We clean facades and solar farms under contract, and our own workshop builds and repairs our fleet.
We need a hose-fed cleaning hexacopter with a spray nozzle, to replace rope and lift work.

1. Volume: 40 a year.
2. It works up to 120 m high with the filled hose, 12 kg, hanging from it. The pilot stands below. A snagged hose can pull 120 N in any direction.
3. Our ground pumps give 103 bar and at most 13 L/min. The water path must hold 200 bar. The hose ends in a socket for 1/4 inch quick-connect plugs, 11.9 mm across. Spray tips use the same system, and pipe threads are G1/4.
4. Our chargers suit 12-cell lithium packs, 44.4 V. With the full hose it hovers on 3,600 W or less, for at least 8 minutes with a fifth of the charge left.
5. One dead motor or one dead battery must still allow a controlled landing.
6. At most 2.2 m across with the rotors turning, for courtyards and roof edges.
7. Without tools, one person makes it small enough for a van bay 700 mm wide, 900 long and 750 high.
8. At most 18 kg without the hose, for two people to lift.
9. Spray, detergent and dust must not reach the electrics.
10. A broken propeller is changed on site in 10 minutes. A motor is changed in our workshop without drilling.
11. Cost: 9,000 US dollars each, with batteries and a share of the tooling over three years.
12. We and our suppliers can cast, forge, weld, machine, bend and cut metal, lay up composites, mould and form plastics and rubber, print, assemble electronics and apply the usual finishes.

**Design reasoning**

I start with the weight, because it sizes everything else. If the aircraft comes out near 16 kg, the hose brings it to 28 kg, or 275 N: 46 N a rotor. The jet adds a steady push. At 103 bar the water leaves at about 143 m/s, and 11.6 L/min gives 28 N of recoil, so the aircraft leans about 6 degrees into it. Structural loads are the 120 N hose snag and an upward proof load of 270 N on each motor, nearly three times full thrust.

**How big the rotors can be**

Two limits close in on the propeller. Six 600 mm rotors have 1.70 m² of disc, and the ideal hover power at 275 N is 275^1.5 / √(2 × 1.2 × 1.70), about 2,260 W. At 64% overall efficiency that is 3.5 kW. With 500 mm rotors the same sum gives 4.2 kW, over the limit. With 700 mm rotors and the same gap between tips the span is 2.23 m, too wide. So I take 600 mm, with the motors 665 mm from the centre. The span is 1,930 mm and the tips pass each other at 65 mm.

Each rotor is driven directly by a frameless outrunner of 180 rpm a volt, so there is no reducer. In a laden hover the motor gives about 1.2 N m (590 W in, 83% of it at the shaft, 4,000 rpm) against 1.6 N m rated. The speed controller limits it to 40 A of supply, about 2.5 N m, and I estimate 94 N of thrust there. The lasting thrust should be 61 N. The shaft runs in two sealed bearings. The lower one locates it and takes the thrust; the upper one floats under a wave washer.

**Folding six arms**

The van bay rules out fixed arms. Folding them sideways fails on geometry: each motor is 441 mm from its hinge and the next hinge is only 224 mm away, so close to the hub the arms would run into each other, and folded only to a right angle, opposite motors still stand 990 mm apart. They fold down beside the landing gear instead, and the lamps end 49 mm above the floor.

I put the hinge pin 14 mm below the tube's axis. Thrust then presses the top of the arm socket on the fork's face, and the latch carries only the arm's weight. At 270 N the moment is 119 N m. Over about 21.5 mm between pin and pad that is 5.5 kN, or 142 MPa in double shear on the hardened 5 mm pin. Eight disc springs squeeze two friction washers with 1,200 N, which gives about 2.5 N m, so a released arm sinks instead of dropping. A brass knob lifts the latch 4 mm by finger, and a ramp on the socket lets it latch by itself. Fork and socket are milled from 7075.

For tubes and plates I weigh carbon laminate against 6061 aluminium. Carbon would save about 1.5 kg, but the 18 kg limit leaves room for aluminium, and the cost aim decides it: sawn tube and milled sheet, drilled in jigs and anodised. The 30 x 1.5 mm arm tube sees 270 N × 419 mm / 912 mm³ = 124 MPa at its cross screws, under half of yield.

Each arm root is a 40 mm square tube between two 2 mm hub plates. Plain bolts in clearance holes would let the arm slip, so each bolt runs in a sleeve whose spigots stand in reamed holes. The 146 N m at the root is 3.5 kN a plate. Over four spigots that is 62 MPa if they share evenly, and I allow 82.

**Blades**

480 blades a year, 240 of each hand and close in weight, justify two injection moulds. With the canopy's forming tool these are the main tooling I buy. The glass-filled nylon blades pivot on stainless sleeves held at both ends, between hub and bridge. At the 6,000 rpm limit each blade pulls 1.9 kN, 13 MPa in its 25 x 6 mm neck. I estimate 55 MPa at the bore, still to be tested. The bridge is waisted, so a driver reaches the four screws that hold the complete, balanced propeller.

**Water under the rotors**

The lance lies level on a slotted plate between the legs, 275 mm below the arms, so the recoil makes under 8 N m of pitch. A lance that reached past the rotors would be some 380 mm longer and would not fit the van bay. I stop it 494 mm ahead of the centre, so the jet crosses at least 380 mm before it is clear of the rotors. If tests show that it cleans too weakly from there, it needs a push-in extension. A 1.4 mm orifice takes 11.6 L/min; 1.5 mm would take 13.3, more than the pump gives.

A snagged hose must not bend a pipe thread. The inlet is a stainless bulkhead nipple, whose flange clamps the plate against the brass elbow's flat foot, with an O-ring between nipple and elbow. A 120 N side pull gives 48 MPa below the flange. The lance is stainless pipe, and at 200 bar its thread root sees about 80 MPa, against a yield of 205.

**Keeping spray off 240 amperes**

The two 8 Ah packs are 66 mm thick and cannot go between hub plates 40 mm apart. They ride in printed holders on the outside of the legs, each under two straps, one on either side of the folded side arm. With a single strap, one that opens could drop a 2 kg pack on the pilot. They join in parallel on a distribution board in the hub. I leave out a main fuse, since a blown one would drop the aircraft; each arm has its own fuse, and the pack plugs are the isolator. Each pack's feed on the board must also get an ideal diode, so that a sound pack can't discharge into a shorted one; its heat at 120 A has to be worked out, and so has the board's voltage when the rotors brake, since their current can then no longer flow back into the packs.

A printed nylon wall with a foam gasket closes off the board. Leads pass it in rubber bungs, and those of the arms and packs are tied behind it. A 12 AWG pair and a signal lead run inside each arm, with slack for the fold and nylon bushes at the hinge. Pack leads run plus beside minus, because the compass is near; it stands on a mast at the nose. The antennas hang under the hub, in sight of the pilot.

Each speed controller sits in its motor pod, pressed on a heat pad under the deck, which leads its heat to milled fins. At 240 pods a year I mill them; a casting die would spend the tooling money for little gain. Brackets, tees and battery holders are printed nylon for the same reason, and gaskets are cut from sheet.

**Building and repairing it**

The bottom plate takes leg sockets, antennas, board and wall. Root tubes and top plate follow, then the landing gear with the water plate between its legs. The wired arms are pinned on, and their leads are plugged in through a hatch in the top plate. Avionics and canopy come next; propellers and packs go on last. To change a motor, the pod's cover comes off, the arm's leads are unsoldered, and the controller and its heat pad come out; then only four screws and the silicone round its plugs hold the motor. Taking a pod off its tube does mean drilling out a rivet.

**Check against the brief**

- Volume: the processes suit 40 a year.
- Hose and snag: 12 kg carried, with 1.3 times the laden weight in lasting thrust; to be tested. A snag straight down asks 66 N a rotor, above the lasting 61: whether it then sinks under control must be worked out. The snag load gives 48 MPa in the nipple; the printed brackets behind it are to be tested.
- Water: 11.6 L/min at 103 bar, under the pump's 13: met. At 120 m the height takes 12 bar and the hose's friction more; I must ask for its bore and work out what reaches the nozzle. 200 bar is met by calculation at the lance; the joints need a pressure test. Plug and threads are as given.
- Hover: about 3,550 W, only 50 under the limit on an estimated efficiency, so not shown; if it draws more, carbon must save weight. 710 Wh lasts 12 minutes, or 9.6 with a fifth left, against 8. To be tested.
- Dead motor: if four rotors carry everything, each gives 69 N, above the lasting 61 but below 94. As neighbours turn opposite ways, these four can't tilt and yaw it independently: the flight controller must be able to give up the heading. Dead battery: 80 A through a plug rated for 60 lasting and 120 peak; a pack that fails short is a miss, since only its own protection board parts it from the sound one. Both mean landing at once; to be tested.
- Span: 1,930 mm of 2,200, met.
- Van bay: about 620 x 800 x 680 mm, inside the bay's 700 x 900 x 750, and one person folds it by hand. The two side arms fold between the battery straps and pass the holders by 2.3 mm; a strap under the arm would leave only 0.4 mm, which the printed holders' tolerance can use up. The fold is still to be tested. Only pivot friction holds the folded blades; if the drive shakes them loose, they need a strap.
- Mass: first estimate 14.6 kg, nearer 16 with aluminium tubes and plates; under 18 either way, to be weighed.
- Sealing: a miss at the motors, whose fans draw spray through open windings, and at the pack and balance plugs, which hang outside unsealed. The windings need potting and the plugs sealed covers; hub and pods are to be spray-tested.
- Repair: the propeller is four screws, its time to be tested. The motor change needs soldering but no drilling: met.
- Cost: not costed; parts, hours and tooling must be added up against the 9,000 dollars before release. Aluminium stock, printed brackets, milled pods and few moulds serve it.

The model below still has no diodes, potting or plug covers. I won't release it for building until they are drawn in.

design.py (build123d, millimetres) builds the pieces and their assembly, and ends with product, the parts list, where each made piece names the folder of its shop programs. Its other words: bodies: what moves as one, the first standing still; joins: how the copies of a body hold; joints: a tree, each at 0 in the pose drawn; stops: copies that meet at the end of a range; springs: their two ends; cables: drawn only; order: each copy with the way it comes from, and how far; show: about six seconds of the product at work; carries: the load of its use; yearly: how many are made in a year; spec: the ratings, loads, sizes and flows of such a product; drives: what moves each axis; tools: tool points with their payload; balances: it walks, flies, swims or balances. Part 1 of 4:

FILE: design.py
"""Hose-fed cleaning hexacopter: six folding arms with motor pods, two packs on the legs, a fixed lance."""

import functools
import math

from build123d import *


CLEAR = {3: 3.4, 4: 4.5}  # clearance holes for M3 and M4
FIT, TUBE_FIT = 0.05, 0.1  # play of a machined pin or pilot in its bore, and of a drawn tube
LEAD_IN = 0.5
PLUG_GRIP = 0.04  # how far an electric plug spreads its sprung socket
CROSS_HOLE = 3.1  # close hole for an M3 bolt across a tube
G14, G14_PITCH = 13.16, 1.337  # ISO 228 pipe thread G1/4

# Layout. Arm 1 points along +x, the lance along -y.
ARM_ANGLES = [60 * k for k in range(6)]
ARM_Z = 552
MOTOR_R = 665
PROP_ANGLES = [-79, -52, 27, 87, -21, -52]

# Hub
PLATE_T = 2
ROOT_W, ROOT_WALL, ROOT_CORNER = 40, 2, 2.5
ROOT_IN, ROOT_OUT = 100, 210
HUB_FLOOR, HUB_ROOF = ARM_Z - ROOT_W / 2, ARM_Z + ROOT_W / 2
HUB_LOW, HUB_TOP = HUB_FLOOR - PLATE_T, HUB_ROOF + PLATE_T
HUB_R, HUB_HALF, HUB_CORNER = 157, 36, 35  # distance and half width of the edge at each arm
HATCH_D = 150  # the distribution board comes out through it
ROOT_BOLTS = [(x, y) for x in (108, 142) for y in (-13, 13)]
ROOT_SLEEVE_D, ROOT_SLEEVE_BORE, ROOT_SLEEVE_HOLE = 8, 4.2, 8.2  # a sleeve round each bolt, bonded in the tube with the plates as its jig
THICK_WASHER = (4.3, 12, 1.6)  # DIN 7349, M4
ROOT_SPIGOT_D, ROOT_SPIGOT_L, ROOT_WASHER = 6, 1.8, THICK_WASHER  # its spigots stand in reamed holes: 82 MPa at 270 N on the pod
WALL_R, WALL_T, WALL_SIDES = ROOT_IN - 0.5, 3, 12  # the wall between the plates that keeps the spray off the electrics
WALL_SEAL_T, WALL_SEAL_SQUEEZE = 3, 0.8
WALL_H = ROOT_W - WALL_SEAL_T + WALL_SEAL_SQUEEZE
LUG_IN, LUG_OUT, LUG_W, LUG_T, LUG_TOP, TIE_R, TIE_W = 82, 93, 12, 3, -7.6, 86.3, 3.6  # the leads are tied to lugs on the wall
PACK_WINDOW, PACK_WINDOW_Z, PACK_PAIR_X, GNSS_HOLE = (46, 18), -2, 12, (-6, 3.5)  # the packs' leads enter through it
STANDOFFS = [(84 * math.cos(math.radians(a + 30)), 84 * math.sin(math.radians(a + 30))) for a in ARM_ANGLES]
GROMMET_Y, GROMMET_HOLE, GROMMET_BORE, GROMMET_OD, GROMMET_LIP = -130, 25, 19, 31, 2
TONGUE_ROOT, TONGUE_TIP = (70, -152), (36, -203)  # width and y; it carries the GPS mast
BOARD_D, BOARD_T, BOARD_LIFT, BOARD_HOLE = 144, 2, 8, 3.2
BOARD_SCREWS = [(x, y) for x in (-55, 55) for y in (-32, 32)]
BOARD_TOP = HUB_FLOOR + BOARD_LIFT + BOARD_T
OUTLET_R, OUTLET_HALF, OUTLET_HOLE, SIGNAL_AT = 50, 3.6, 2.7, (64, -15)  # each arm's power outlet and throttle socket
XT60, OUTLET_BACK, OUTLET_FACE, OUTLET_NOSE, ARM_PLUG_L = (15.5, 8.2), 1.85, 7.65, (13.8, 6.4, 7.7), 16  # XT60PW-F socket and XT60 plug
TERMINALS = [(x, -18) for x in (-24, -7, 7, 24)]  # plus, minus, minus, plus: each pack's leads stay a pair, for the compass's sake
TERMINAL, TERMINAL_PINS, TERMINAL_HOLE, RING_HOLE = (10, 10, 8.5), 4.435, 1.85, 5.3  # REDCUBE M5
RING_W, RING_T, RING_REACH, RING_BARREL, RING_AIM_Y = 11, 2, 20.5, (4.8, 6.8, 9), -50  # ring terminal 10 mm2
LINK_AT, SUPPLY_AT = (12, 10), (-12, 10)  # sockets of the flight controller's two leads
DAMPERS = [(x, y) for x in (-36, 36) for y in (-76, 76)]
DAMPER_D, DAMPER_H, DAMPER_NECK, DAMPER_LIP, DAMPER_WALL = 16, 12, 9, 1.5, 1  # 0.7 N/mm each: 25 Hz, half the slowest rotor
TRAY, TRAY_WAIST = (90, 170), (54, 128)
TRAY_TOP = HUB_TOP + DAMPER_H + PLATE_T
CONTROLLER, RADIO, RADIO_Y = (44, 85, 14), (56, 30, 13), 104
ANTENNA_R, ANTENNA_ANGLES, ANTENNA = 85, (225, 45), (36, 14)
ANTENNA_STUD, ANTENNA_HOLE, ANTENNA_NUT = (8, 0.75, 9), 8.2, (13, 4)  # thread, pitch, length; across flats, height
COAX_D, COAX_X, COAX_Z = 1.8, 20, 5.5  # RG178 leads to the radio's front
SMA, SMA_PLUG, SMA_GRIP = (6.35, 25.4 / 36, 8), (8, 8, 14), 4.5  # 1/4-36 socket: thread, pitch, length; its plug: across flats, nut, length
VENT_R, VENT_ANGLE = 122, 150  # the barometer's way to the outside air, in the shelter of the skirt: it lags 0.16 s
VENT_THREAD, VENT_HOLE, VENT_HEAD, VENT_NUT = (32, 1.5, 10), 32.2, (36, 13), (41, 7)  # thread, pitch, length; across flats, height

# Canopy: outlines of its +x half from nose to tail, as (x, y, height), from the skirt up to the crest
CANOPY_WALL, CANOPY_RIM, SKIRT_TOP, SKIRT_LEAN = 1.7, 526, 583, 3
SKIRT_R, SKIRT_HALF = 162, 37
NOSE_TOP = [(0, -174, 578), (20, -166, 581)]
CANOPY_ROWS = [
    [(0, -167, 583), (17, -160, 585), (49, -150, 592), (88, -123, 587), (136, -36, 586), (138, 36, 586), (108, 117, 591), (45, 149, 587),
     (0, 149, 587)],  # ledge
    [(0, -158, 589), (15, -152, 589), (50, -142, 597), (76, -130, 601), (118, -34, 602), (126, 34, 602), (104, 113, 602), (43, 144, 600),
     (0, 144, 600)],  # shoulder
    [(0, -138, 603), (18, -134, 599), (46, -122, 602), (62, -110, 605), (86, -30, 607), (84, 30, 606), (60, 84, 604), (30, 112, 603), (0, 114, 603)],  # foot of the hump
    [(0, -92, 630), (16, -90, 628), (34, -82, 624), (46, -66, 625), (52, -24, 627), (48, 20, 625), (35, 54, 624), (18, 70, 623), (0, 72, 623)],  # top of the hump
    [(0, -52, 633), (4, -51, 633), (8, -48, 633), (11, -42, 633), (13, -28, 633), (12, -14, 633), (9, -4, 633), (5, 1, 633), (0, 2, 633)],  # crest
]
CANOPY_CORNER, CANOPY_CREASES = 10, (5, 4, 6, 14, 22)  # how far the corners, and the creases from the skirt up, are rounded
NOTCH_W, NOTCH_TOP, NOTCH_CORNER, MOUTH_W = 46, HUB_TOP + 0.5, 3, 92
NOTCHES = [*((a, NOTCH_W) for a in ARM_ANGLES), (270, MOUTH_W)]
SKIRT_FLAT = SKIRT_R * math.cos(math.radians(30)) + SKIRT_HALF / 2  # distance of the faces between the arms
SKIRT_DRAFT = math.degrees(math.atan(SKIRT_LEAN / (SKIRT_TOP - CANOPY_RIM)))
POST_FACES = [(30, -32), (150, 32), (210, -32), (330, 32)]  # direction of the face, and place along it
POST_R, POST_W, POST_BACK = 147, 10, 4
SEAL_T, SEAL_W, SEAL_INSET, SEAL_SQUEEZE = 4, 3.5, 0.2, 1.2  # all of it lies on the top plate
CANOPY_FLANGE_T, CANOPY_FLANGE_INSET, CANOPY_FLANGE_Z = 2.5, 6, HUB_TOP + SEAL_T - SEAL_SQUEEZE  # it presses the seal from above

# GPS
GPS_Y, GPS_RIM, GPS_DRIP = -199, 648, 0.5  # the cover's rim hangs below the floor
GPS_Z, GPS_FLOOR = GPS_RIM + GPS_DRIP, (47.4, 57.4, 3)
MAST_W = 10
MAST_SIDE = [(-197, HUB_TOP), (-184, HUB_TOP), (-176, 586), (-189.5, GPS_Z), (-205, GPS_Z), (-193, 622), (-188, 593), (-198, 581)]
MAST_FOOT, MAST_SCREWS = (27, 18, 5), [(-9.5, -193), (9.5, -193)]
MAST_SPIGOT_Y, MAST_SPIGOT = -190, (7, 3)  # it lines the lead's hole in the top plate
MAST_WAY_D, MAST_WAY = 4.5, [(MAST_SPIGOT_Y, 570), (MAST_SPIGOT_Y, 577), (-182.5, 590), (-195, 655)]
GPS_ROWS = [(0, 52, 62, 0), (19, 51, 61, 0), (25, 42, 48, -1), (31, 20, 22, -4)]  # height, width, length, shift along y
GPS_WALL, GPS_CORNER, GPS_SCREWS = 2, 6, [(x, y) for x in (-12, 12) for y in (-24, 24)]
GPS_SEAL_T, GPS_SEAL_GAP, GPS_OPENING, GPS_LEDGE_T = 3, 2.1, (41, 39), 2.5  # foam between the floor and a ledge in the cover
GPS_COLLAR_D, GPS_PLINTH = 5.6, (30, 30)  # collars round the screws set its squeeze, and the module stands above the joint
GNSS_Z = GPS_Z + GPS_FLOOR[2] + GPS_SEAL_GAP
GPS_FACET, GPS_FACET_X = [(-22, 0), (25, 0), (25, 16)], 25.1  # the slanting crease on each side
GNSS = (36, 36, 4)

# Arm fold: x from the hub's centre, z from the arm's axis
PIVOT_X, PIVOT_Z, PIVOT_D = 224, -14, 5
FORK_FACE, CHEEK_END, CHEEK_CORNER, CHEEK_PLAY, WASHER_T = 218, 231, 6, 0.3, 1
HEEL_PLAY, PAD_LOW = 1, 4  # only the knuckle's top bears on the fork, far from the pin
KNUCKLE_R, KNUCKLE_W, KNUCKLE_TOP = PIVOT_X - FORK_FACE - HEEL_PLAY, 26, 15
KNUCKLE_RAMP = 4  # it lifts the latch's bolt as the arm comes up
CHEEK_GAP = KNUCKLE_W + 2 * WASHER_T + CHEEK_PLAY  # all the play is on the left, where the pin's head passes through the cheek
CHEEK_SCREW_Z, CHEEK_SCREW_L, CHEEK_SCREW_TIP = 8, 6, 1  # two nylon-tipped screws take up the knuckle's side play
PLUG_L, PLUG_W, PLUG_CORNER = 24, ROOT_W - 2 * ROOT_WALL - 0.3, 2
PLUG_POCKET, PLUG_WEB = (30, 24), 10
ROOF_LOW, ROOF_TOP, VISOR_LOW, VISOR_END = 16, 21, 17.5, 240
WAY_D, WAY_Z, BUSH_BORE, BUSH_D = 19.5, 0.5, 17.5, 19.3  # cable way through the hinge, which the arm's plug passes
BUSH_BODY_D, BUSH_END, BUSH_FLARE, BUSH_NUT_PLAY = 26.5, 257, (24, 6), 0.2  # the socket's bush goes on into the tube, past its screws
ARM_BOLT_L, ARM_NUT, ARM_NUT_Y = 6, (5.5, 1.5), 13.2  # a short screw from each side, into a thin nut in the bush: the bore stays clear
PLUG_SCREWS = [(202, -12), (202, 12)]
STOP_W, STOP_TIP, STOP_L, STOP_BLEND = 20, 4, 15, 4.5
SLEEVE_D, SLEEVE_IN, SLEEVE_OUT, KEEL_END = 34, 231.5, 259, 244
TUBE_D, TUBE_WALL, TUBE_IN, CROSS_X = 30, 1.5, 234, 246
PIN_HEAD_D, PIN_HEAD_OUT, PIN_THREAD, PIN_L, PIN_PLAY = 8, 2.5, 4, 52.5, 0.04
PIN_KEY_Z, PIN_KEY_OUT, PIN_SLOT = 1.5, 2.5, (2.5, 3)  # a spring pin across its head lies in a slot of the cheek: width, depth
PIN_WASHER = THICK_WASHER  # the nut seats it on the end of the shank, which sets the springs
# Two packs of four discs in series put 1,200 N on the two friction washers: 2.5 N m, which takes up the 3.9 J of the arm's fall.
# The latch, not the brake, holds the arm level against its 3.9 N m.
HINGE_DISC, HINGE_NEST, HINGE_SET = (5.2, 10, 0.5, 0.75), 4, 0.175
HINGE_SHIM = (5, 10, 0.3)  # DIN 988, between the packs: picked at assembly so that the free stack stands 0.35 proud of the shank
LATCH_X, LATCH_LIFT, LATCH_D, LATCH_AF, LATCH_THREAD, LATCH_PITCH, LATCH_HOLE = 226, 4, 9, 8, 8, 0.75, 5.4
LATCH_FLATS, LATCH_WAIST, KNOB_LOW, KNOB_TOP = 23, 27.5, 28, 35.5
LATCH_NECK, LATCH_TOP, LATCH_BORE, LATCH_ROOF, KNOB_BORE = 6.9, 31, 5.1, 30, 7.1
BOLT_D, BOLT_LOW, BOLT_NOSE, BOLT_TOP, STEM_D, STEM_TOP = 5, 11.8, 0.6, 22, 3.8, 35
SPRING_OD, SPRING_WIRE, SPRING_FREE = 4.8, 0.4, 11

# Pod: x outward from the motor's axis, z from the arm's axis
POD_R, POD_LOW, POD_TOP, POD_BLEND = 35, -16.5, 14.5, 6
NOSE_X, NOSE_W, NOSE_BEVEL = 43, 44, 6
TAIL_X, TAIL_W, TAIL_TOP, TAIL_END, TAIL_SHOULDER, TAIL_CREST = -86, 42, 17, -37, 5, 20
TUBE_SEAT, PASSAGE_D = -40, 22
CLAMP_X, CLAMP_W, CLAMP_GAP, CLAMP_EAR, CLAMP_PLAY = -66, 46, 0.5, 5, 0.3
CLAMP_SCREWS = [(x, y) for x in (-81, -71) for y in (-19, 19)]
CLAMP_WINDOW, CLAMP_WINDOW_Z, CLAMP_WINDOW_DEPTH = 4.5, -10, 5.5  # they drain the screws' holes
RIVET_X, RIVET_D, RIVET_HOLE, RIVET_HEAD = -60, 3.2, 3.3, (6.7, 1.3)  # it sets the rotor upright and keeps the pod on its tube
FIN_GAP, FIN_H, FIN_DEPTH = 2, 9, 2.5
FIN_ANGLES = [s * (52 + 6.5 * i) for s in (-1, 1) for i in range(12)]
FIN_XS = [-62.5 + 4 * i for i in range(8)]
COVER_D, COVER_T, COVER_PLAY, COVER_SCREW_Y = 62.6, 2, 0.4, 25.5
GASKET_D, GASKET_T, GASKET_SQUEEZE = 59.6, 1.5, 0.5  # the cover lands on metal round it
BAY_D, BAY_BOSS, BAY_BLEND, DECK_LOW = 55, 4, 4.5, 6.5  # the deck leads the controller's heat to the fins
DECK_RELIEF_X, DECK_RELIEF_Z, MOTOR_SCREW_Z, MOTOR_SCREW_SINK_D = -14, 10.5, 10.5, 6.2  # room for soldered leads and screw heads
LEDGE_Z = POD_LOW + COVER_T
RECESS_Z = LEDGE_Z + GASKET_T - GASKET_SQUEEZE
ARM_LEADS = [(4, 4, -5.5), (4, -4, -5.5), (2.5, 0, -2)]  # diameter, y and z where plus, minus and throttle pass a bung
BUNG_PLAY, BUNG_T, BUNG_SLIT = 0.2, 3, 0.4
SHAFT_POCKET_D, SHAFT_POCKET_Z = 19.5, 9.5
PHASE_R, PHASE_ANGLES, PHASE_HOLE = 23, (-24, 0, 24), 5  # the motor's three plugs stand in holes of the deck, set in silicone
PHASE_D, BULLET, BULLET_LEAF, BULLET_SLIT = 3.4, (3.5, 4.6, 6), 0.4, 0.5  # 14 AWG; pin, sleeve, pin's length
PHASE_SOCKET, PHASE_SOCKET_HOLE = (4.5, 7), 4.6  # soldered through the controller
# The speed controller's board hangs under the deck with its parts down, so its +y is the pod's -y
ESC_D, ESC_W, ESC_T, ESC_HOLE, ESC_SCREW = 54, 42, 1.6, 2.7, (2.5, 6)
ESC_SCREWS, ESC_TAP_DEPTH = [(x, y) for x in (-8.5, 3) for y in (-17.3, 17.3)], 4.6
ESC_SUPPLY_X, ESC_SUPPLY_Y, ESC_SUPPLY_HOLE, ESC_THROTTLE_X = -21.5, 4, 2.7, -25  # holes for the arm's leads
HEAT_PAD_T, HEAT_PAD_SQUEEZE, HEAT_PAD_LAP = 0.5, 0.05, 1  # it insulates the board's back, and laps over the deck's edge
ESC_BACK = DECK_LOW - HEAT_PAD_T + HEAT_PAD_SQUEEZE
LAMP_PLUG, LAMP_SOCKET, LAMP_SOCKET_FLOOR, LAMP_SOCKET_AT = (4.2, 3.8, 5.7), (5.8, 4.8, 4.2), 0.5, (-6.8, 10)  # JST-GH
LAMP_Z, LAMP_POCKET, LAMP_DEPTH, LAMP_HOLE = -5.5, (30, 11), 4, 6
LAMP_BOARD, LAMP_CORNER, LAMP_PADS = (29, 10, 1), 2, [(1.1, -1.5), (-1.1, -1.5)]
LENS, LENS_SPIGOT = (31, 12, 5), 0.8

# Motor: the inside is that of a 6215 outrunner
POST_LOW, POST_TOP, POST_FOOT_D, STATOR_ID = 13.5, 33.5, 38, 34
POST_PCD, POST_LIP_D = 28, 15.5
LOW_BEARING, TOP_BEARING = (10, 22, 6, 13.8), (10, 19, 5, 12.9)  # 6900 and 6800, stainless, sealed, C3: bore, outside, width, inner ring
BALL_SHARE = 0.26  # a ball's radius, of the bearing's section
SEAT_PRESS, JOURNAL_PRESS = 0.008, 0.004  # the lower bearing locates: K7 in the post, with retaining compound for when it is hot; k5 on the shaft
TOP_BEARING_Z, TOP_SEAT_PLAY, TOP_RELIEF = 26.5, 0.01, 0.4  # the upper one floats in H7, under a wave washer of 25 N
WAVE = (15.3, 18.6, 0.25, 1)  # bore, outside, thickness, working height
STACK_Z, STACK_H, STATOR_D, SLOTS, END_TURNS = 18.5, 15, 60, 24, 2.5
KEY_D, KEY_L, KEY_OUT, KEY_Z = 2, 6, 1.2, 22  # a pin in the stator's keyway sets its leads over the deck's holes
BELL_D, BELL_ID, BELL_LOW, BELL_TOP, MAGNET_ID, MAGNETS = 68, 65, 15.2, 36, 61, 28
CAP_LOW, CAP_RIM, CAP_TOP, CAP_ID, CAP_HUB_D, SPOKE_W, SPOKES = 35, 37.5, 40.5, 61.6, 30, 4, 6
CAP_HUB_LOW, SPOKE_END = 35.5, 33
SHAFT_LOW, SHAFT_SEAT, SHAFT_PRESS, SHAFT_HEAD, SHAFT_TOP = 11, 12, 0.04, 15, 43.5
CIRCLIP_GROOVE, CIRCLIP_T, CIRCLIP_B, CIRCLIP_LUG, CIRCLIP_GAP = 9.6, 1, 1.8, 3.3, 2.4  # DIN 471 circlip 10 x 1
LID_T = 1.5

# Propeller: x along the blades
PROP_R, PROP_PIVOT, PROP_PCD = 300, 23, 22
HUB_Z, HUB_H, HUB_D, HUB_END_D, HUB_SINK, PILLAR_D = CAP_TOP + LID_T, 8, 31, 20, 2.5, 5
# Pull and lift together give 55 MPa in the eye at the limit of 6,000 rpm and 26 in a laden hover; the wet nylon bears 100.
EYE_D, EYE_FACE_D, EYE_T, EYE_PLAY = 27, 14, 13, 0.1
NECK_R, NECK_W, NECK_T, NECK_BLEND, EYE_BLEND = 36, 25, 6, 8, 1.2
BRIDGE_T, BRIDGE_WAIST = 2.5, 9  # a driver passes the waist to the propeller's four screws
PIVOTS = [(-PROP_PIVOT, 0), (PROP_PIVOT, 0)]
BLADE_PIN_D, BLADE_PIN_BORE, BLADE_PIN_SEAT, BRIDGE_SEAT, BLADE_THREAD = 8, 4.2, 1.5, 1.2, 4  # a sleeve, let into hub and bridge
BLADE_WASHER = (8.2, 16, 0.5)  # bore, outside, thickness
BLADE_DISC, BLADE_SET = (8.2, 16, 0.4, 0.9), 0.15  # bore, outside, thickness, free height; set to 90 N, with room for the wet nylon to swell
BLADE_Z = HUB_Z + HUB_H + BLADE_WASHER[2] + EYE_T / 2
DISC_Z = BLADE_Z + EYE_T / 2 + BLADE_WASHER[2]
BRIDGE_Z = DISC_Z + BLADE_DISC[3] - BLADE_SET
PILLAR_H = BRIDGE_Z - HUB_Z - 0.2
BLADE_CAMBER, BLADE_EDGE = 0.03, 0.9  # both edges keep a land that the melt can fill
NECK_EDGE = {NECK_R: NECK_T, 48: 3.4}  # the neck is fuller than an aerofoil: it carries 1.9 kN
BLADE_ROWS = [  # radius, leading edge ahead and up, chord, pitch angle, thickness; the blade rises, so that its pull works against its lift
    (NECK_R, NECK_W / 2, 0, NECK_W, 0, NECK_T), (48, 13, 2.8, 31, 11, 5.6), (62, 15, 5, 45, 16, 4.3), (78, 17, 5.8, 54, 16, 4.1),
    (100, 17, 5.8, 54, 14.5, 3.9), (130, 16, 5.8, 49, 13, 3.6), (165, 14, 5.6, 43, 12, 3.2), (200, 12, 4.8, 37, 10.5, 2.8),
    (235, 9, 3.6, 30, 9.5, 2.3), (265, 6, 2, 24, 8.5, 1.9), (286, 2, 0.4, 18, 8, 1.6), (PROP_R, -4, -1.2, 9, 7.5, 1.3),
]
BLADE_SWELL = [(0, 0), (0.02, 1.25), (0.35, 1.5), (0.7, 0.6), (1, 0)]  # share of the chord, and of the thickness
BLADE_FOLD = (-128, 138)  # back and ahead, until the neck meets the hub

# Landing gear: z up along a leg from the skid's axis, x outward
SKID_X, SKID_D, SKID_WALL, SKID_L = 243, 25, 1.5, 562
CAP_D, CAP_L, CAP_END, CAP_BORE = 31, 30, 6, 24.2
SKID_Z = CAP_D / 2
LEG_Y, LEG_SPLAY, LEG_D, LEG_WALL, LEG_LOW = 64, 15.5, 16, 1.5, 13.5
SPLAY = math.radians(LEG_SPLAY)
LEG_HEAD = (HUB_LOW - SKID_Z) / math.cos(SPLAY)  # where the leg's axis meets the hub
LEG_HEAD_X = SKID_X - LEG_HEAD * math.sin(SPLAY)
SOCKET_D, SOCKET_L, SOCKET_SEAT, FLANGE_D, FLANGE_LOW, SOCKET_BOLTS = 20, 34, 4, 38, 9.5, (17, 27)
FLANGE_SCREWS = [(x, y) for x in (-8, 8) for y in (-12, 12)]
SLIT, GRIP_PLAY, EAR_T = 1.2, 0.1, 10
TEE_D, TEE_L, COLLAR_D, TEE_TOP, TEE_SCREW_Y, TEE_SCREW_Z = 30, 42, 22, 34, 13, 27
DECK_TOP, DECK_T, DECK, DECK_CORNER, DECK_TONGUE = 266, 3, (334, 236), 40, (54, -166)  # the payload plate
DECK_LEG_X = SKID_X - (DECK_TOP - DECK_T - SKID_Z) * math.tan(SPLAY)
DECK_SCREW_X, DECK_SCREW_Y, DECK_NOTCH = 148, 13, 20  # a screw on each side of a leg, where a straight driver passes it
DECK_SLOTS = [(s * x, y, l, w) for s in (-1, 1) for x, y, l, w in ((118, 26, 100, 10), (64, -12, 130, 22))] + [(0, 58, 44, 20)]  # x, y, length, width
BRACKET_LOW, BRACKET_TOP, BRACKET_EARS, BRACKET_EAR_X, BRACKET_W = -46, -5, (-39, -12), 14, 14  # from the plate's underside
BRACKET_WEB = [(-6, 0), (-33, 0), (-33, -29), (-6, -48), (8, -46), (0, -8)]
SHELF, BRACKET_PIN, BRACKET_PIN_Z = (13, 38, 5), (3, 20), -25.5  # the pin sets the bracket's height and turn on the leg

# Batteries
PACK, PACK_X, PACK_Z, PACK_EDGE = (66, 190, 76), 21, 400, 5
PACK_CAP_T, PACK_CAP_OUT, PACK_CAP_TOP, PACK_SLOTS, PACK_SLOT = 4, 100, 481, (42, 77), (68, 20)
HOLDER_WALL, HOLDER_LIP, HOLDER_PLAY, HOLDER_FLARE = 3, 5, 1, (8, 2)  # low lips hold the pack endwise, under its leads and lamp
HOLDER_L = PACK[1] + 2 * (PACK_CAP_T + HOLDER_PLAY + HOLDER_WALL)
SHOE_ZS, SHOE_L, SHOE_H, SHOE_T, SHOE_SCREW_Y = (391, 487), 50, 9, 6, 17
STRAP_W, STRAP_T, STRAP_Y = 22, 1.5, 27  # two a pack, between the shoes and on either side of the folded arm
XT120, BOOT_L, LEAD_D, LEAD_PITCH = (21, 10, 34), 20, 6.3, 6.8

# Water: z forward along the lance from the inlet's axis. The lance's three pipe threads are set in anaerobic sealant; the inlet seals on an O-ring.
LANCE_Z, INLET_Y = 277, -5
LANCE_D, LANCE_WALL, LANCE_FROM, LANCE_TO, PIPE_THREAD_L = 13.5, 2.3, 29, 456, 11
ELBOW_D, ELBOW_BACK, ELBOW_FRONT, ELBOW_STUB, WATER_D = 20, -10, 10, -26, 6
ELBOW_FLAT = LANCE_Z - DECK_TOP  # it stands on the plate, and the inlet's flange clamps it there
COUPLER_AF, COUPLER_L = 17, 29
INLET_D, INLET_L, INLET_BORE, INLET_COLLAR, INLET_AF = 12, 87, 5, 16, 14
INLET_FLANGE, INLET_LAND_TOP, INLET_NECK, INLET_THREAD_L, INLET_BLEND = (26, 4), -0.3, 11.3, 10.5, 2
ELBOW_BOSS, ELBOW_BOSS_PLAY = (19, 2.7), 0.2  # it stands in the plate, and takes the O-ring's seat down over the nipple's land
INLET_RING, RING_SEAT, RING_LEAD_IN = (11, 2.5), (15.5, 2.8), (16.6, 60)  # O-ring, bore and cord; its seat; mouth and angle of the cone
QUICK_NOSE, QUICK_NOSE_L, QUICK_D, QUICK_L = 9, 5, 11.9, 18  # the 1/4 inch quick-connect plug of pressure washers, on the inlet and the nozzle
QUICK_GROOVE_D, QUICK_GROOVE_Z, QUICK_GROOVE_R = 9.4, 12.5, 2
TIP_FROM, TIP_L, TIP_D, TIP_BARREL, TIP_NUT_L, TIP_FLANGE, TIP_SLIDE = LANCE_TO - PIPE_THREAD_L, 40, 17, 15, 13, (20, 3), 3  # its socket
TIP_SEAT, NOZZLE_RING, TIP_BALL, TIP_BALLS = TIP_L - QUICK_L, (8.7, 1.8), 2.5, 6
NOZZLE_BORE, NOZZLE_HEAD, NOZZLE_MOUTH = 1.4, 4, 14.5  # 11.6 L/min at 103 bar
SADDLE_W, SADDLE_D, SADDLE_FOOT, SADDLE_SCREW_X = 14, 21, (38, 3), 15
SADDLE_ZS = (ELBOW_BACK - SADDLE_W / 2, ELBOW_FRONT + COUPLER_L + SADDLE_W / 2, 123)
PAD_T = 5  # rubber under the lance, squeezed by the saddle

UP = (Align.CENTER, Align.CENTER, Align.MIN)
DOWN = (Align.CENTER, Align.CENTER, Align.MAX)


def polar(r, angle, side=0):
    """A point r out along that direction, and side to its left."""
    c, s = math.cos(math.radians(angle)), math.sin(math.radians(angle))
    return r * c - side * s, r * s + side * c


def bolt_circle(pcd):
    return [polar(pcd / 2, a) for a in (45, 135, 225, 315)]


def aim(at, way):
    """The place at a point whose z looks that way."""
    return Plane(origin=at, z_dir=way).location


def hub_corners(r, half):
    return [polar(r, a, s) for a in ARM_ANGLES for s in (-half, half)]


def turned(outside, inside=None):
    """A piece of revolution about z, from its outside and its bore as (radius, z), both from the bottom up."""
    inside = inside or [(0, outside[0][1]), (0, outside[-1][1])]
    with BuildPart() as piece:
        with BuildSketch(Plane.XZ):
            Polygon(*outside, *inside[::-1], align=None)
        revolve(axis=Axis.Z)
    return piece.part


def grooved(outside, inside, grooves):
    with BuildPart() as piece:
        add(turned(outside, inside))
        for low, top, d in grooves:
            with Locations((0, 0, low)):
                add(make_ring(d, 3 * d, top - low), mode=Mode.SUBTRACT)
    return piece.part


def make_ring(bore, outside, length):
    return turned([(outside / 2, 0), (outside / 2, length)], [(bore / 2, 0), (bore / 2, length)])


def make_case(size, corner):
    """The case of a bought module, standing on z = 0."""
    with BuildPart() as case:
        with BuildSketch():
            RectangleRounded(size[0], size[1], corner)
        extrude(amount=size[2])
    return case.part


# ---------------------------------------------------------------- hub

POST_SCREWS = [polar(POST_R, a, s) for a, s in POST_FACES]
HUB_SCREWS = STANDOFFS + POST_SCREWS
HUB_BOLTS = [polar(x, a, y) for a in ARM_ANGLES for x, y in ROOT_BOLTS]
SOCKET_SCREWS = [(s * LEG_HEAD_X + x, t * LEG_Y + y) for s in (1, -1) for t in (-1, 1) for x, y in FLANGE_SCREWS]
ANTENNAS = [polar(ANTENNA_R, a) for a in ANTENNA_ANGLES]
VENT_AT = polar(VENT_R, VENT_ANGLE)
SMA_SOCKETS = [Plane.XZ.location * Pos(s * COAX_X, COAX_Z, RADIO[1] / 2) for s in (-1, 1)]
ROOT_SPIGOT_R, ROOT_SLEEVE_END = (ROOT_SPIGOT_D - FIT) / 2, ROOT_W / 2 + ROOT_SPIGOT_L
ROOT_SLEEVE_TOP = [(ROOT_SLEEVE_D / 2, ROOT_W / 2), (ROOT_SPIGOT_R, ROOT_W / 2), (ROOT_SPIGOT_R, ROOT_SLEEVE_END - 0.3),
                   (ROOT_SPIGOT_R - 0.3, ROOT_SLEEVE_END)]
LUGS = [(a, 0) for a in ARM_ANGLES] + [(270, s * PACK_PAIR_X) for s in (-1, 1)]  # direction of the wall's face, and place along it
PACK_LEAD_Z = LUG_TOP + LEAD_D / 2
PACK_LEAD_XS = [s * PACK_PAIR_X + t * LEAD_PITCH / 2 for s in (-1, 1) for t in (-1, 1)]
PIN_GRID = [(i * TERMINAL_PINS, j * TERMINAL_PINS) for i in (-1, 0, 1) for j in (-1, 0, 1) if i or j]


def hub_outline(inset=0.0):
    """The outline of the hub's plates, or a line so far inside it."""
    with BuildSketch() as outline:
        Polygon(*hub_corners(HUB_R - inset, HUB_HALF - inset * math.tan(math.radians(15))), align=None)
        fillet(outline.vertices(), HUB_CORNER - inset)
    return outline.sketch


def make_bottom_plate():
    with BuildPart() as plate:
        extrude(hub_outline(), amount=PLATE_T)
        with Locations(*HUB_BOLTS):
            Hole(ROOT_SPIGOT_D / 2)
        with Locations(*HUB_SCREWS, *SOCKET_SCREWS, *BOARD_SCREWS):
            Hole(CLEAR[3] / 2)
        with Locations((0, GROMMET_Y)):
            Hole(GROMMET_HOLE / 2)
        with Locations(*ANTENNAS):
            Hole(ANTENNA_HOLE / 2)
    return plate.part


def make_top_plate():
    with BuildPart() as plate:
        with BuildSketch() as outline:
            Polygon(*hub_corners(HUB_R, HUB_HALF), align=None)
            fillet(outline.vertices(), HUB_CORNER)
            (root, back), (tip, front) = TONGUE_ROOT, TONGUE_TIP
            Polygon((-root / 2, back), (-tip / 2, front), (tip / 2, front), (root / 2, back), align=None)
            fillet(outline.vertices().filter_by(lambda v: abs(v.X) < root / 2 and v.Y < back), 4)
        extrude(amount=PLATE_T)
        Hole(HATCH_D / 2)
        with Locations(VENT_AT):
            Hole(VENT_HOLE / 2)
        with Locations((0, MAST_SPIGOT_Y)):
            Hole(MAST_SPIGOT[0] / 2 + 0.5)
        with Locations(*HUB_BOLTS):
            Hole(ROOT_SPIGOT_D / 2)
        with Locations(*HUB_SCREWS, *MAST_SCREWS):
            Hole(CLEAR[3] / 2)
        with Locations(*DAMPERS):
            Hole(DAMPER_NECK / 2)
    return plate.part


def make_root_tube():
    with BuildPart() as tube:
        with BuildSketch(Plane.YZ.offset(ROOT_IN)):
            RectangleRounded(ROOT_W, ROOT_W, ROOT_CORNER)
            RectangleRounded(ROOT_W - 2 * ROOT_WALL, ROOT_W - 2 * ROOT_WALL, ROOT_CORNER - ROOT_WALL, mode=Mode.SUBTRACT)
        extrude(amount=ROOT_OUT - ROOT_IN)
        with Locations(*ROOT_BOLTS):
            Hole(ROOT_SLEEVE_HOLE / 2)
        with Locations(*PLUG_SCREWS):
            Cylinder(CLEAR[3] / 2, ROOT_W, align=DOWN, mode=Mode.SUBTRACT)
    return tube.part


def make_root_sleeve():
    """As high as the root tube: its shoulders take the bolt's squeeze, and its spigots the arm's shear."""
    return turned([*[(r, -z) for r, z in ROOT_SLEEVE_TOP[::-1]], *ROOT_SLEEVE_TOP],
                  [(ROOT_SLEEVE_BORE / 2, -ROOT_SLEEVE_END), (ROOT_SLEEVE_BORE / 2, ROOT_SLEEVE_END)])


def wall_outline():
    with BuildSketch() as outline:
        for r, mode in ((WALL_R, Mode.ADD), (WALL_R - WALL_T, Mode.SUBTRACT)):
            RegularPolygon(r, WALL_SIDES, major_radius=False, rotation=180 / WALL_SIDES, mode=mode)
    return outline.sketch


def make_hub_wall():
    """Bonded to the bottom plate between the root tubes' ends, by an elastic 3 mm fillet of neutral silicone round its inside.
    Each lead passes a bung, and is tied to a lug behind it."""
    floor, under = -ROOT_W / 2, LUG_TOP - LUG_T
    with BuildPart() as wall:
        extrude(Pos(0, 0, floor) * wall_outline(), amount=WALL_H)
        for angle, side in LUGS:
            with BuildSketch(Plane(polar(0, angle, side), x_dir=(*polar(1, angle), 0), z_dir=(*polar(1, angle - 90), 0))):
                Polygon((LUG_OUT - 4, floor), (WALL_R - 1, floor), (WALL_R - 1, floor + 5), (LUG_OUT, floor + 5), (LUG_OUT, LUG_TOP),
                        (LUG_IN, LUG_TOP), (LUG_IN, under - 1.5), (LUG_IN + 1.5, under - 1.5), (LUG_IN + 1.5, under), (LUG_OUT - 4, under),
                        align=None)
        extrude(amount=LUG_W / 2, both=True)
        with Locations(*[aim((*polar(WALL_R, a), 0), (*polar(1, a), 0)) for a in ARM_ANGLES]):
            Cylinder(PASSAGE_D / 2, WALL_T, align=DOWN, mode=Mode.SUBTRACT)
        with BuildSketch(Plane.XZ.offset(WALL_R)), Locations((0, PACK_WINDOW_Z)):
            RectangleRounded(*PACK_WINDOW, 4)
        extrude(amount=-WALL_T, mode=Mode.SUBTRACT)
    return wall.part


def make_wall_gasket():
    with BuildPart() as gasket:
        extrude(wall_outline(), amount=WALL_SEAL_T)
    return gasket.part


def make_pack_bung():
    """Slit to go round the packs' leads and the GNSS lead, and set in silicone."""
    with BuildPart() as bung:
        with BuildSketch():
            with Locations((0, PACK_WINDOW_Z)):
                RectangleRounded(PACK_WINDOW[0] - BUNG_PLAY, PACK_WINDOW[1] - BUNG_PLAY, 4)
            with Locations(*[(s * PACK_PAIR_X, PACK_LEAD_Z) for s in (-1, 1)]):
                SlotCenterToCenter(LEAD_PITCH, LEAD_D + BUNG_PLAY, mode=Mode.SUBTRACT)
                Rectangle(BUNG_SLIT, PACK_WINDOW[1], align=(Align.CENTER, Align.MAX), mode=Mode.SUBTRACT)
            with Locations(GNSS_HOLE):
                Circle((3 + BUNG_PLAY) / 2, mode=Mode.SUBTRACT)
                Rectangle(BUNG_SLIT, PACK_WINDOW[1], align=(Align.CENTER, Align.MIN), mode=Mode.SUBTRACT)
        extrude(amount=BUNG_T)
    return bung.part


def make_distribution_board():
    with BuildPart() as board:
        Cylinder(BOARD_D / 2, BOARD_T, align=UP)
        with Locations(*BOARD_SCREWS):
            Hole(BOARD_HOLE / 2)
        with Locations(*TERMINALS):
            Hole(RING_HOLE / 2)
            with Locations(*PIN_GRID):
                Hole(TERMINAL_HOLE / 2)
        with Locations(*[polar(OUTLET_R, a, s * OUTLET_HALF) for a in ARM_ANGLES for s in (-1, 1)]):
            Hole(OUTLET_HOLE / 2)
    return board.part


def keyed_section(width, height):
    """An XT60's section, with two corners off so that it goes in one way only."""
    with BuildSketch(Plane.YZ) as section:
        Rectangle(width, height)
        chamfer(section.vertices().group_by(Axis.X)[0], height / 4)
    return section.sketch


def make_arm_outlet():
    """An XT60 socket that lies on the board and points along x."""
    with BuildPart() as outlet:
        with Locations((-OUTLET_BACK, 0, 0)):
            Box(OUTLET_BACK + OUTLET_FACE, *XT60, align=(Align.MIN, Align.CENTER, Align.MIN))
        extrude(Pos(OUTLET_FACE, 0, XT60[1] / 2) * keyed_section(*OUTLET_NOSE[:2]), amount=OUTLET_NOSE[2])
        with Locations((0, -OUTLET_HALF), (0, OUTLET_HALF)):
            Cylinder(OUTLET_HOLE / 2 - FIT, BOARD_T + 1, align=DOWN)
    return outlet.part


def make_arm_plug():
    with BuildPart() as plug:
        extrude(keyed_section(*XT60), amount=ARM_PLUG_L)
        extrude(keyed_section(*[size - PLUG_GRIP for size in OUTLET_NOSE[:2]]), amount=OUTLET_NOSE[2], mode=Mode.SUBTRACT)
    return plug.part


def make_pack_terminal():
    with BuildPart() as terminal:
        Box(*TERMINAL, align=UP)
        with Locations(*PIN_GRID):
            Box(1.1, 1.1, BOARD_T + 0.5, align=DOWN)
        Hole(2.5)
    return terminal.part


def make_ring_terminal():
    """Its lead leaves along x."""
    bore, outside, length = RING_BARREL
    with BuildPart() as ring:
        Cylinder(RING_W / 2, RING_T, align=UP)
        Box(RING_W / 2, RING_W, RING_T, align=(Align.MIN, Align.CENTER, Align.MIN))
        for x, w, h in ((RING_W / 2, RING_W, RING_T), (RING_REACH - length, outside, outside), (RING_REACH, outside, outside)):
            with BuildSketch(Plane.YZ.offset(x)), Locations((0, h / 2)):
                RectangleRounded(w, h, 0.45 * h)
        loft(ruled=True)
        Hole(RING_HOLE / 2)
    return ring.part


def make_tray():
    with BuildPart() as tray:
        with BuildSketch() as outline:
            Rectangle(*TRAY)
            with Locations(*[(s * (TRAY[0] + TRAY_WAIST[0]) / 2, 0) for s in (-1, 1)]):
                Rectangle(TRAY[0], TRAY_WAIST[1], mode=Mode.SUBTRACT)
            fillet(outline.vertices(), 5)
        extrude(amount=PLATE_T)
        with Locations(*DAMPERS):
            Hole(DAMPER_NECK / 2)
    return tray.part


def make_controller():
    """Flight controller, with its rows of sockets on top."""
    with BuildPart() as unit:
        add(make_case(CONTROLLER, 4))
        chamfer(unit.faces().sort_by(Axis.Z)[-1].edges(), 1)
        with Locations((0, 0, CONTROLLER[2])), GridLocations(20, 11, 2, 6):
            Box(13, 4.5, 4, align=DOWN, mode=Mode.SUBTRACT)
    return unit.part


def make_radio():
    """Receiver, with a socket for each antenna in its front."""
    with BuildPart() as radio:
        add(make_case(RADIO, 3))
        with Locations(*SMA_SOCKETS):
            Cylinder(SMA[0] / 2, SMA[2], align=UP)
    return radio.part


def make_antenna():
    """A sealed puck that hangs under the plate; its lead leaves through the stud."""
    (d, high), (stud, _, length) = ANTENNA, ANTENNA_STUD
    with BuildPart() as antenna:
        Cylinder(d / 2, high, align=DOWN)
        fillet(antenna.edges().sort_by(Axis.Z)[0], 4)
        Cylinder(stud / 2, length, align=UP)
    return antenna.part


def make_antenna_plug():
    af, nut, length = SMA_PLUG
    with BuildPart() as plug:
        add(make_hexagon(af, nut, 0))
        Cylinder(COAX_D, length, align=UP)  # ferrule
        Cylinder(SMA[0] / 2, SMA_GRIP, align=UP, mode=Mode.SUBTRACT)
    return plug.part


def make_vent():
    """Its head hangs under the plate, with windows in the side of its cap; the membrane lies across the foot of its bore."""
    (d, _, length), (af, high) = VENT_THREAD, VENT_HEAD
    with BuildPart() as vent:
        with BuildSketch():
            RegularPolygon(af / 2, 6, major_radius=False)
        extrude(amount=-high / 2)
        Cylinder(af / 2 - 1, high, align=DOWN)
        Cylinder(d / 2, length, align=UP)
        with Locations((0, 0, length)):
            Hole(d / 2 - 3, length + high / 2)
        with Locations((0, 0, 2 - high)), PolarLocations(0, 3, angular_range=180):
            Box(af, 10, 3, align=UP, mode=Mode.SUBTRACT)
    return vent.part


# ---------------------------------------------------------------- canopy and GPS

def skirt_inside(z):
    """How far the canopy's inner face between two arms lies from the centre at that height."""
    return SKIRT_FLAT - (z - CANOPY_RIM) * math.tan(math.radians(SKIRT_DRAFT)) - CANOPY_WALL


CANOPY_SCREWS = [Rot(0, 0, a) * Pos(skirt_inside(ARM_Z), s, ARM_Z) * Rot(0, 90 - SKIRT_DRAFT, 0) * Pos(0, 0, CANOPY_WALL) for a, s in POST_FACES]


def eased(a, corner, b, back):
    """The points on both sides of a corner, between which it is rounded."""
    return [corner + (p - corner) * min(back / (p - corner).length, 0.42) for p in (a, b)]

@functools.cache
def canopy_net():
    """Rings of control points from the rim to the crest, with all corners and creases rounded."""
    def skirt(lean, z):
        corners = hub_corners(SKIRT_R - lean, SKIRT_HALF - lean * math.tan(math.radians(15)))
        side = sorted((p for p in corners if p[0] > 0), key=lambda p: p[1])
        return [(x, y, z) for x, y in [*side, (0, side[-1][1])]]

    nose = [(x, y - SKIRT_LEAN, CANOPY_RIM) for x, y, _ in NOSE_TOP]
    rings = []
    for half in [nose + skirt(0, CANOPY_RIM), NOSE_TOP + skirt(SKIRT_LEAN, SKIRT_TOP), *CANOPY_ROWS]:
        ring = [Vector(p) for p in half] + [Vector(-x, y, z) for x, y, z in half[-2:0:-1]]
        rings.append([])
        for a, p, b in zip(ring[-1:] + ring, ring, ring[1:] + ring[:1]):
            before, after = eased(a, p, b, CANOPY_CORNER)
            rings[-1] += [before, p, after]
    columns = []
    for column in zip(*rings):
        line = [column[0]]
        for k, back in enumerate(CANOPY_CREASES, 1):
            before, after = eased(*column[k - 1:k + 2], back)
            line += [before, column[k], after]
        columns.append(line + [column[-1]])
    return [list(ring) for ring in zip(*columns)]


@functools.cache
def canopy_body(wall=0.0):
    """The solid under the canopy's outside, or, a wall further in, the room inside it: facets, blended at every corner and crease."""
    net = canopy_net()
    count, last = len(net[0]), len(net) - 1

    def inward(i, j):
        ring, p = net[i], net[i][j]
        if i == last:
            return p - Vector(0, 0, wall)
        along = [(b - a).normalized() for a, b in ((ring[j - 1], p), (p, ring[(j + 1) % count]))]
        up = [(b[j] - a[j]).normalized() for a, b in ((net[i - 1], ring), (ring, net[i + 1]))[not i:]]
        normals = [a.cross(u).normalized() for a in along for u in up]
        out = sum(normals, Vector()).normalized()
        q = p - out * (wall * len(normals) / sum(out.dot(n) for n in normals))
        return q if i else q + (q - inward(1, j)) * ((q.Z - CANOPY_RIM + 2 * wall) / (inward(1, j).Z - q.Z))

    points = [[inward(i, j) for j in range(count)] for i in range(last + 1)]
    around = [span for j in range(0, count, 3) for span in ((j, j + 1, j + 2), (j + 2, (j + 3) % count))]
    upward = [(0, 1), *[span for i in range(1, last, 3) for span in ((i, i + 1, i + 2), (i + 2, i + 3))]]
    skin = [Face.make_bezier_surface([[points[i][j] for j in js] for i in rows]) for rows in upward for js in around]
    ends = [Face(Wire([Edge.make_bezier(*[ring[j] for j in js]) for js in around])) for ring in (points[0], points[-1])]
    return Solid(Shell(skin + ends))


def make_canopy():
    with BuildPart() as canopy:
        add(canopy_body())
        add(canopy_body(CANOPY_WALL), mode=Mode.SUBTRACT)
        for angle, width in NOTCHES:
            with BuildSketch(Plane((*polar(SKIRT_R - 14, angle), NOTCH_TOP), x_dir=(*polar(1, angle + 90), 0), z_dir=(*polar(1, angle), 0))):
                RectangleRounded(width, 2 * ROOT_W, NOTCH_CORNER, align=(Align.CENTER, Align.MAX))
        extrude(amount=ROOT_W, mode=Mode.SUBTRACT)
        with Locations(*CANOPY_SCREWS):
            Cylinder(CLEAR[3] / 2, 4 * CANOPY_WALL, mode=Mode.SUBTRACT)
    return canopy.part


def make_canopy_post():
    """Stands between the plates, with a face that leans like the skirt."""
    with BuildPart() as post:
        with BuildSketch(Plane.XZ):
            Polygon((-POST_BACK, -ROOT_W / 2), (skirt_inside(HUB_FLOOR) - POST_R, -ROOT_W / 2), (skirt_inside(HUB_ROOF) - POST_R, ROOT_W / 2),
                    (-POST_BACK, ROOT_W / 2), align=None)
        extrude(amount=POST_W / 2, both=True)
        with Locations(aim((0, 0, ROOT_W / 2), (0, 0, 1)), aim((0, 0, -ROOT_W / 2), (0, 0, -1))):
            Hole(1.5, 10)
        with Locations(Pos(skirt_inside(ARM_Z) - POST_R, 0, 0) * Rot(0, 90 - SKIRT_DRAFT, 0)):
            Hole(1.5)
    return post.part


def make_canopy_seal():
    """Foam on the top plate's rim, above the notches. The canopy's flange comes straight down on it, and shuts the avionics in."""
    with BuildPart() as seal:
        extrude(hub_outline(SEAL_INSET), amount=SEAL_T)
        extrude(hub_outline(SEAL_INSET + SEAL_W), amount=SEAL_T, mode=Mode.SUBTRACT)
    return seal.part


def make_canopy_flange():
    """A flat ring that follows the canopy's inside, and is bonded in with a bead all round."""
    level = CANOPY_FLANGE_Z + CANOPY_FLANGE_T + LEAD_IN
    inside = Pos(0, 0, -level) * section(canopy_body(CANOPY_WALL), Plane.XY.offset(level))
    with BuildPart() as flange:
        extrude(inside, amount=CANOPY_FLANGE_T, dir=(0, 0, 1))
        extrude(hub_outline(CANOPY_FLANGE_INSET), amount=CANOPY_FLANGE_T, mode=Mode.SUBTRACT)
    return flange.part


def make_gps_mast():
    """Its head is the floor of the GPS housing. The lead is potted in its way with silicone."""
    with BuildPart() as mast:
        with BuildSketch(Plane.YZ):
            Polygon(*MAST_SIDE, align=None)
        extrude(amount=MAST_W / 2, both=True)
        chamfer(mast.edges().filter_by(lambda e: abs(e.center().X) > 1 and e.center().Z > 595 and e.center().Z < GPS_Z - 1), 1.5)
        with Locations((0, MAST_SCREWS[0][1], HUB_TOP)):
            add(make_case(MAST_FOOT, 3))
        with Locations((0, GPS_Y, GPS_Z)):
            add(make_case(GPS_FLOOR, GPS_CORNER - GPS_WALL))
            add(make_case((*GPS_PLINTH, GNSS_Z - GPS_Z), 2))
            with Locations(*GPS_SCREWS):
                Cylinder(GPS_COLLAR_D / 2, GNSS_Z - GPS_Z, align=UP)
                Cylinder(CLEAR[3] / 2, GNSS_Z - GPS_Z, align=UP, mode=Mode.SUBTRACT)
        with Locations((0, MAST_SPIGOT_Y, HUB_TOP)):
            Cylinder(MAST_SPIGOT[0] / 2, MAST_SPIGOT[1], align=DOWN)
        with BuildLine(Plane.YZ) as lead_way:
            FilletPolyline(*MAST_WAY, radius=2 * MAST_WAY_D)
        with BuildSketch(aim((0, *MAST_WAY[0]), (0, 0, 1))):
            Circle(MAST_WAY_D / 2)
        sweep(path=lead_way.line, mode=Mode.SUBTRACT)
        with Locations(*[(x, y, HUB_TOP) for x, y in MAST_SCREWS]):
            Cylinder(CLEAR[3] / 2, MAST_FOOT[2], align=UP, mode=Mode.SUBTRACT)
    return mast.part


def make_gps_cover():
    """Its skirt goes down over the floor, and its ledge presses the gasket."""
    ledge = GNSS_Z - GPS_RIM
    with BuildPart() as cover:
        for wall, mode in ((0, Mode.ADD), (GPS_WALL, Mode.SUBTRACT)):
            for z, w, l, y in GPS_ROWS:
                with BuildSketch(Plane.XY.offset(z - wall * bool(z))), Locations((0, y)):
                    RectangleRounded(w - 2 * wall, l - 2 * wall, GPS_CORNER - wall)
            loft(ruled=True, mode=mode)
        with BuildSketch(Plane.YZ.offset(GPS_FACET_X), Plane.YZ.offset(-GPS_FACET_X - GPS_WALL)):
            Polygon(*GPS_FACET, align=None)
        extrude(amount=GPS_WALL, mode=Mode.SUBTRACT)
        with BuildSketch(Plane.XY.offset(ledge)):
            RectangleRounded(GPS_FLOOR[0] + GPS_WALL, GPS_FLOOR[1] + GPS_WALL, GPS_CORNER - GPS_WALL / 2)
            RectangleRounded(*GPS_OPENING, 2, mode=Mode.SUBTRACT)
        extrude(amount=GPS_LEDGE_T)
        with Locations(*[(x, y + math.copysign(1, y), ledge) for x, y in GPS_SCREWS]):
            Box(7, 9, GPS_ROWS[1][0] - ledge, align=UP)
        with Locations(*[(x, y, ledge) for x, y in GPS_SCREWS]):
            Cylinder(1.1, 10, align=UP, mode=Mode.SUBTRACT)  # pilot holes for tapping screws
    return cover.part


def make_gps_gasket():
    """It goes round the module and round each screw."""
    with BuildPart() as gasket:
        with BuildSketch():
            RectangleRounded(*GPS_FLOOR[:2], GPS_CORNER - GPS_WALL)
            RectangleRounded(*GPS_OPENING, 2, mode=Mode.SUBTRACT)
            with Locations(*GPS_SCREWS):
                Circle(GPS_COLLAR_D / 2, mode=Mode.SUBTRACT)
        extrude(amount=GPS_SEAL_T)
    return gasket.part


def make_gnss():
    with BuildPart() as module:
        add(make_case(GNSS, 2))
        with Locations((0, 0, GNSS[2])):
            Box(25, 25, 5, align=UP)  # patch antenna
    return module.part


# ---------------------------------------------------------------- arm fold

TUBE_L = MOTOR_R + TUBE_SEAT - TUBE_IN
PIN_R, PIN_HEAD_R, PIN_SHOULDER = (PIVOT_D - PIN_PLAY) / 2, (PIN_HEAD_D - PIN_PLAY) / 2, (ROOT_W - KNUCKLE_W) / 2 - WASHER_T
HINGE_PACK = HINGE_DISC[3] + (HINGE_NEST - 1) * HINGE_DISC[2]  # free height of a pack
SHANK_END = ROOT_W + 2 * (HINGE_PACK - HINGE_SET) + HINGE_SHIM[2]
HINGE_SHIM_Z = (ROOT_W + SHANK_END) / 2
PIN_THREAD_END = SHANK_END + 1.1  # it runs out inside the washer
PIN_OUTSIDE = [(PIN_HEAD_R - 0.4, -PIN_HEAD_OUT), (PIN_HEAD_R, 0.4 - PIN_HEAD_OUT), (PIN_HEAD_R, PIN_SHOULDER), (PIN_R, PIN_SHOULDER),
               (PIN_R, SHANK_END), (PIN_THREAD / 2, SHANK_END), (PIN_THREAD / 2, PIN_L - LEAD_IN), (PIN_THREAD / 2 - LEAD_IN, PIN_L)]
HINGE_DISCS = [aim((0, 0, HINGE_SHIM_Z - s * (HINGE_SHIM[2] / 2 + HINGE_PACK - k * HINGE_DISC[2])), (0, 0, s))
               for s in (1, -1) for k in range(HINGE_NEST)[::s]]  # along the pin; the packs bear on the shim with their bores
LATCH_OUTSIDE = [(LATCH_THREAD / 2 - 0.5, ROOF_LOW), (LATCH_THREAD / 2, ROOF_LOW + 0.5), (LATCH_THREAD / 2, ROOF_TOP), (LATCH_D / 2, ROOF_TOP),
                 (LATCH_D / 2, LATCH_WAIST - 0.7), (LATCH_D / 2 - 0.7, LATCH_WAIST), (LATCH_NECK / 2, LATCH_WAIST), (LATCH_NECK / 2, LATCH_TOP - 0.3),
                 (LATCH_NECK / 2 - 0.3, LATCH_TOP)]
LATCH_INSIDE = [(LATCH_BORE / 2, ROOF_LOW), (LATCH_BORE / 2, LATCH_ROOF), (1.55, LATCH_ROOF), (1.55, LATCH_TOP)]
LATCH_RELIEF = (ROOF_TOP - 1.2, ROOF_TOP, 7)  # from, to, diameter
BOLT_OUTSIDE = [(BOLT_D / 2 - BOLT_NOSE, BOLT_LOW), (BOLT_D / 2, BOLT_LOW + BOLT_NOSE), (BOLT_D / 2, BOLT_TOP), (STEM_D / 2, BOLT_TOP),
                (STEM_D / 2, LATCH_ROOF - LATCH_LIFT),
                (1.5, LATCH_ROOF - LATCH_LIFT), (1.5, STEM_TOP - 0.3), (1.2, STEM_TOP)]
KNOB_OUTSIDE = [(LATCH_D / 2 - 0.4, KNOB_LOW), (LATCH_D / 2, KNOB_LOW + 0.4), (LATCH_D / 2, KNOB_TOP - 0.5), (LATCH_D / 2 - 0.5, KNOB_TOP)]
KNOB_INSIDE = [(KNOB_BORE / 2, KNOB_LOW), (KNOB_BORE / 2, LATCH_TOP), (1.5, LATCH_TOP), (1.5, KNOB_TOP)]


def make_hinge_fork():
    """Its plug is bonded and screwed into the root tube. The face between the cheeks stops the arm in flight, the lug under it when folded."""
    half = ROOT_W / 2
    with BuildPart() as fork:
        with BuildSketch(Plane.XZ) as side:
            Polygon((ROOT_OUT, -half), (CHEEK_END, -half), (CHEEK_END, VISOR_LOW), (VISOR_END, VISOR_LOW), (VISOR_END, ROOF_TOP),
                    (ROOT_OUT, ROOF_TOP), align=None)
            fillet(side.vertices().filter_by(lambda v: v.X == CHEEK_END and v.Y == -half), CHEEK_CORNER)
        extrude(amount=half, both=True)
        with BuildSketch(Plane.YZ.offset(FORK_FACE)), Locations((CHEEK_PLAY / 2, ROOF_LOW)):
            RectangleRounded(CHEEK_GAP, 2 * ROOT_W, 2, align=(Align.CENTER, Align.MAX))
        extrude(amount=CHEEK_END - FORK_FACE, mode=Mode.SUBTRACT)
        with BuildSketch(Plane.YZ.offset(ROOT_OUT)) as lug:
            Rectangle(ROOT_W, ROOT_W)
            Polygon((-STOP_TIP / 2, -half - STOP_L), (STOP_TIP / 2, -half - STOP_L), (STOP_W / 2, -half), (-STOP_W / 2, -half), align=None)
            fillet(lug.vertices().filter_by(lambda v: abs(abs(v.X) - STOP_W / 2) < 0.01), STOP_BLEND)
            fillet(lug.vertices().group_by(Axis.Y)[0], 1)
        extrude(amount=FORK_FACE - ROOT_OUT)
        with BuildSketch(Plane.YZ.offset(ROOT_OUT)):
            RectangleRounded(PLUG_W, PLUG_W, PLUG_CORNER)
        extrude(amount=-PLUG_L)
        chamfer(fork.faces().sort_by(Axis.X)[0].edges(), LEAD_IN)
        with BuildSketch(Plane.YZ.offset(FORK_FACE - PLUG_WEB)), Locations((0, WAY_Z + 2)):
            RectangleRounded(*PLUG_POCKET, 5)
        extrude(amount=-PLUG_L, mode=Mode.SUBTRACT)
        with Locations(aim((FORK_FACE, 0, WAY_Z), (1, 0, 0))):
            Hole(WAY_D / 2)
        with Locations(aim((PIVOT_X, half, PIVOT_Z), (0, 1, 0))):
            CounterBoreHole(PIVOT_D / 2, PIN_HEAD_D / 2, half)
        with BuildSketch(Plane.XZ.offset(-half)):  # slot for the pin's key
            key_end = PIVOT_Z + PIN_HEAD_R + PIN_KEY_OUT
            SlotCenterPoint((PIVOT_X, (PIVOT_Z + key_end) / 2), (PIVOT_X, key_end), PIN_SLOT[0])
        extrude(amount=PIN_SLOT[1], mode=Mode.SUBTRACT)
        with Locations(aim((PIVOT_X, 0, CHEEK_SCREW_Z), (0, 1, 0))):
            Hole(2)
        with Locations((LATCH_X, 0, ROOF_TOP)):
            Hole(LATCH_THREAD / 2, ROOF_TOP - ROOF_LOW)
        with Locations(*[(x, y, -half) for x, y in PLUG_SCREWS]):
            Cylinder(1.5, half - 5, align=UP, mode=Mode.SUBTRACT)
    return fork.part


def make_arm_socket():
    """The pad at the top of the knuckle is the stop in flight, and the keel under the sleeve is the stop when folded."""
    heel, low = FORK_FACE + HEEL_PLAY, PIVOT_Z - KNUCKLE_R - HEEL_PLAY
    with BuildPart() as socket:
        with BuildSketch(Plane.XZ) as side:
            Polygon((heel, low + HEEL_PLAY), (SLEEVE_IN, low + HEEL_PLAY), (SLEEVE_IN, KNUCKLE_TOP), (FORK_FACE + KNUCKLE_RAMP, KNUCKLE_TOP),
                    (FORK_FACE, KNUCKLE_TOP - KNUCKLE_RAMP), (FORK_FACE, PAD_LOW), (heel, PAD_LOW), align=None)
            fillet(side.vertices().group_by(Axis.Y)[0].sort_by(Axis.X)[0], KNUCKLE_R)
        extrude(amount=KNUCKLE_W / 2, both=True)
        with Locations(aim((SLEEVE_IN, 0, 0), (1, 0, 0))):
            Cylinder(SLEEVE_D / 2, SLEEVE_OUT - SLEEVE_IN, align=UP)
        with BuildSketch(Plane.YZ.offset(SLEEVE_IN)):  # the keel's flanks leave the sleeve at 45 degrees
            y, z = polar(SLEEVE_D / 2, -45)
            Polygon((-y, z), (z - y - low, low), (y - z + low, low), (y, z), align=None)
        extrude(amount=KEEL_END - SLEEVE_IN)
        with Locations(aim((SLEEVE_OUT, 0, 0), (1, 0, 0))):
            CounterSinkHole((TUBE_D + TUBE_FIT) / 2, TUBE_D / 2 + LEAD_IN, SLEEVE_OUT - TUBE_IN, 90)
        with Locations(aim((PIVOT_X, 0, WAY_Z), (1, 0, 0))):
            Hole(WAY_D / 2)
        with Locations(aim((PIVOT_X, 0, PIVOT_Z), (0, 1, 0))):
            Hole(PIVOT_D / 2)
        with Locations(aim((CROSS_X, 0, 0), (0, 1, 0))):
            Hole(CROSS_HOLE / 2)
        with Locations((LATCH_X, 0, KNUCKLE_TOP)):
            Hole(LATCH_HOLE / 2, KNUCKLE_TOP - WAY_Z)
    return socket.part
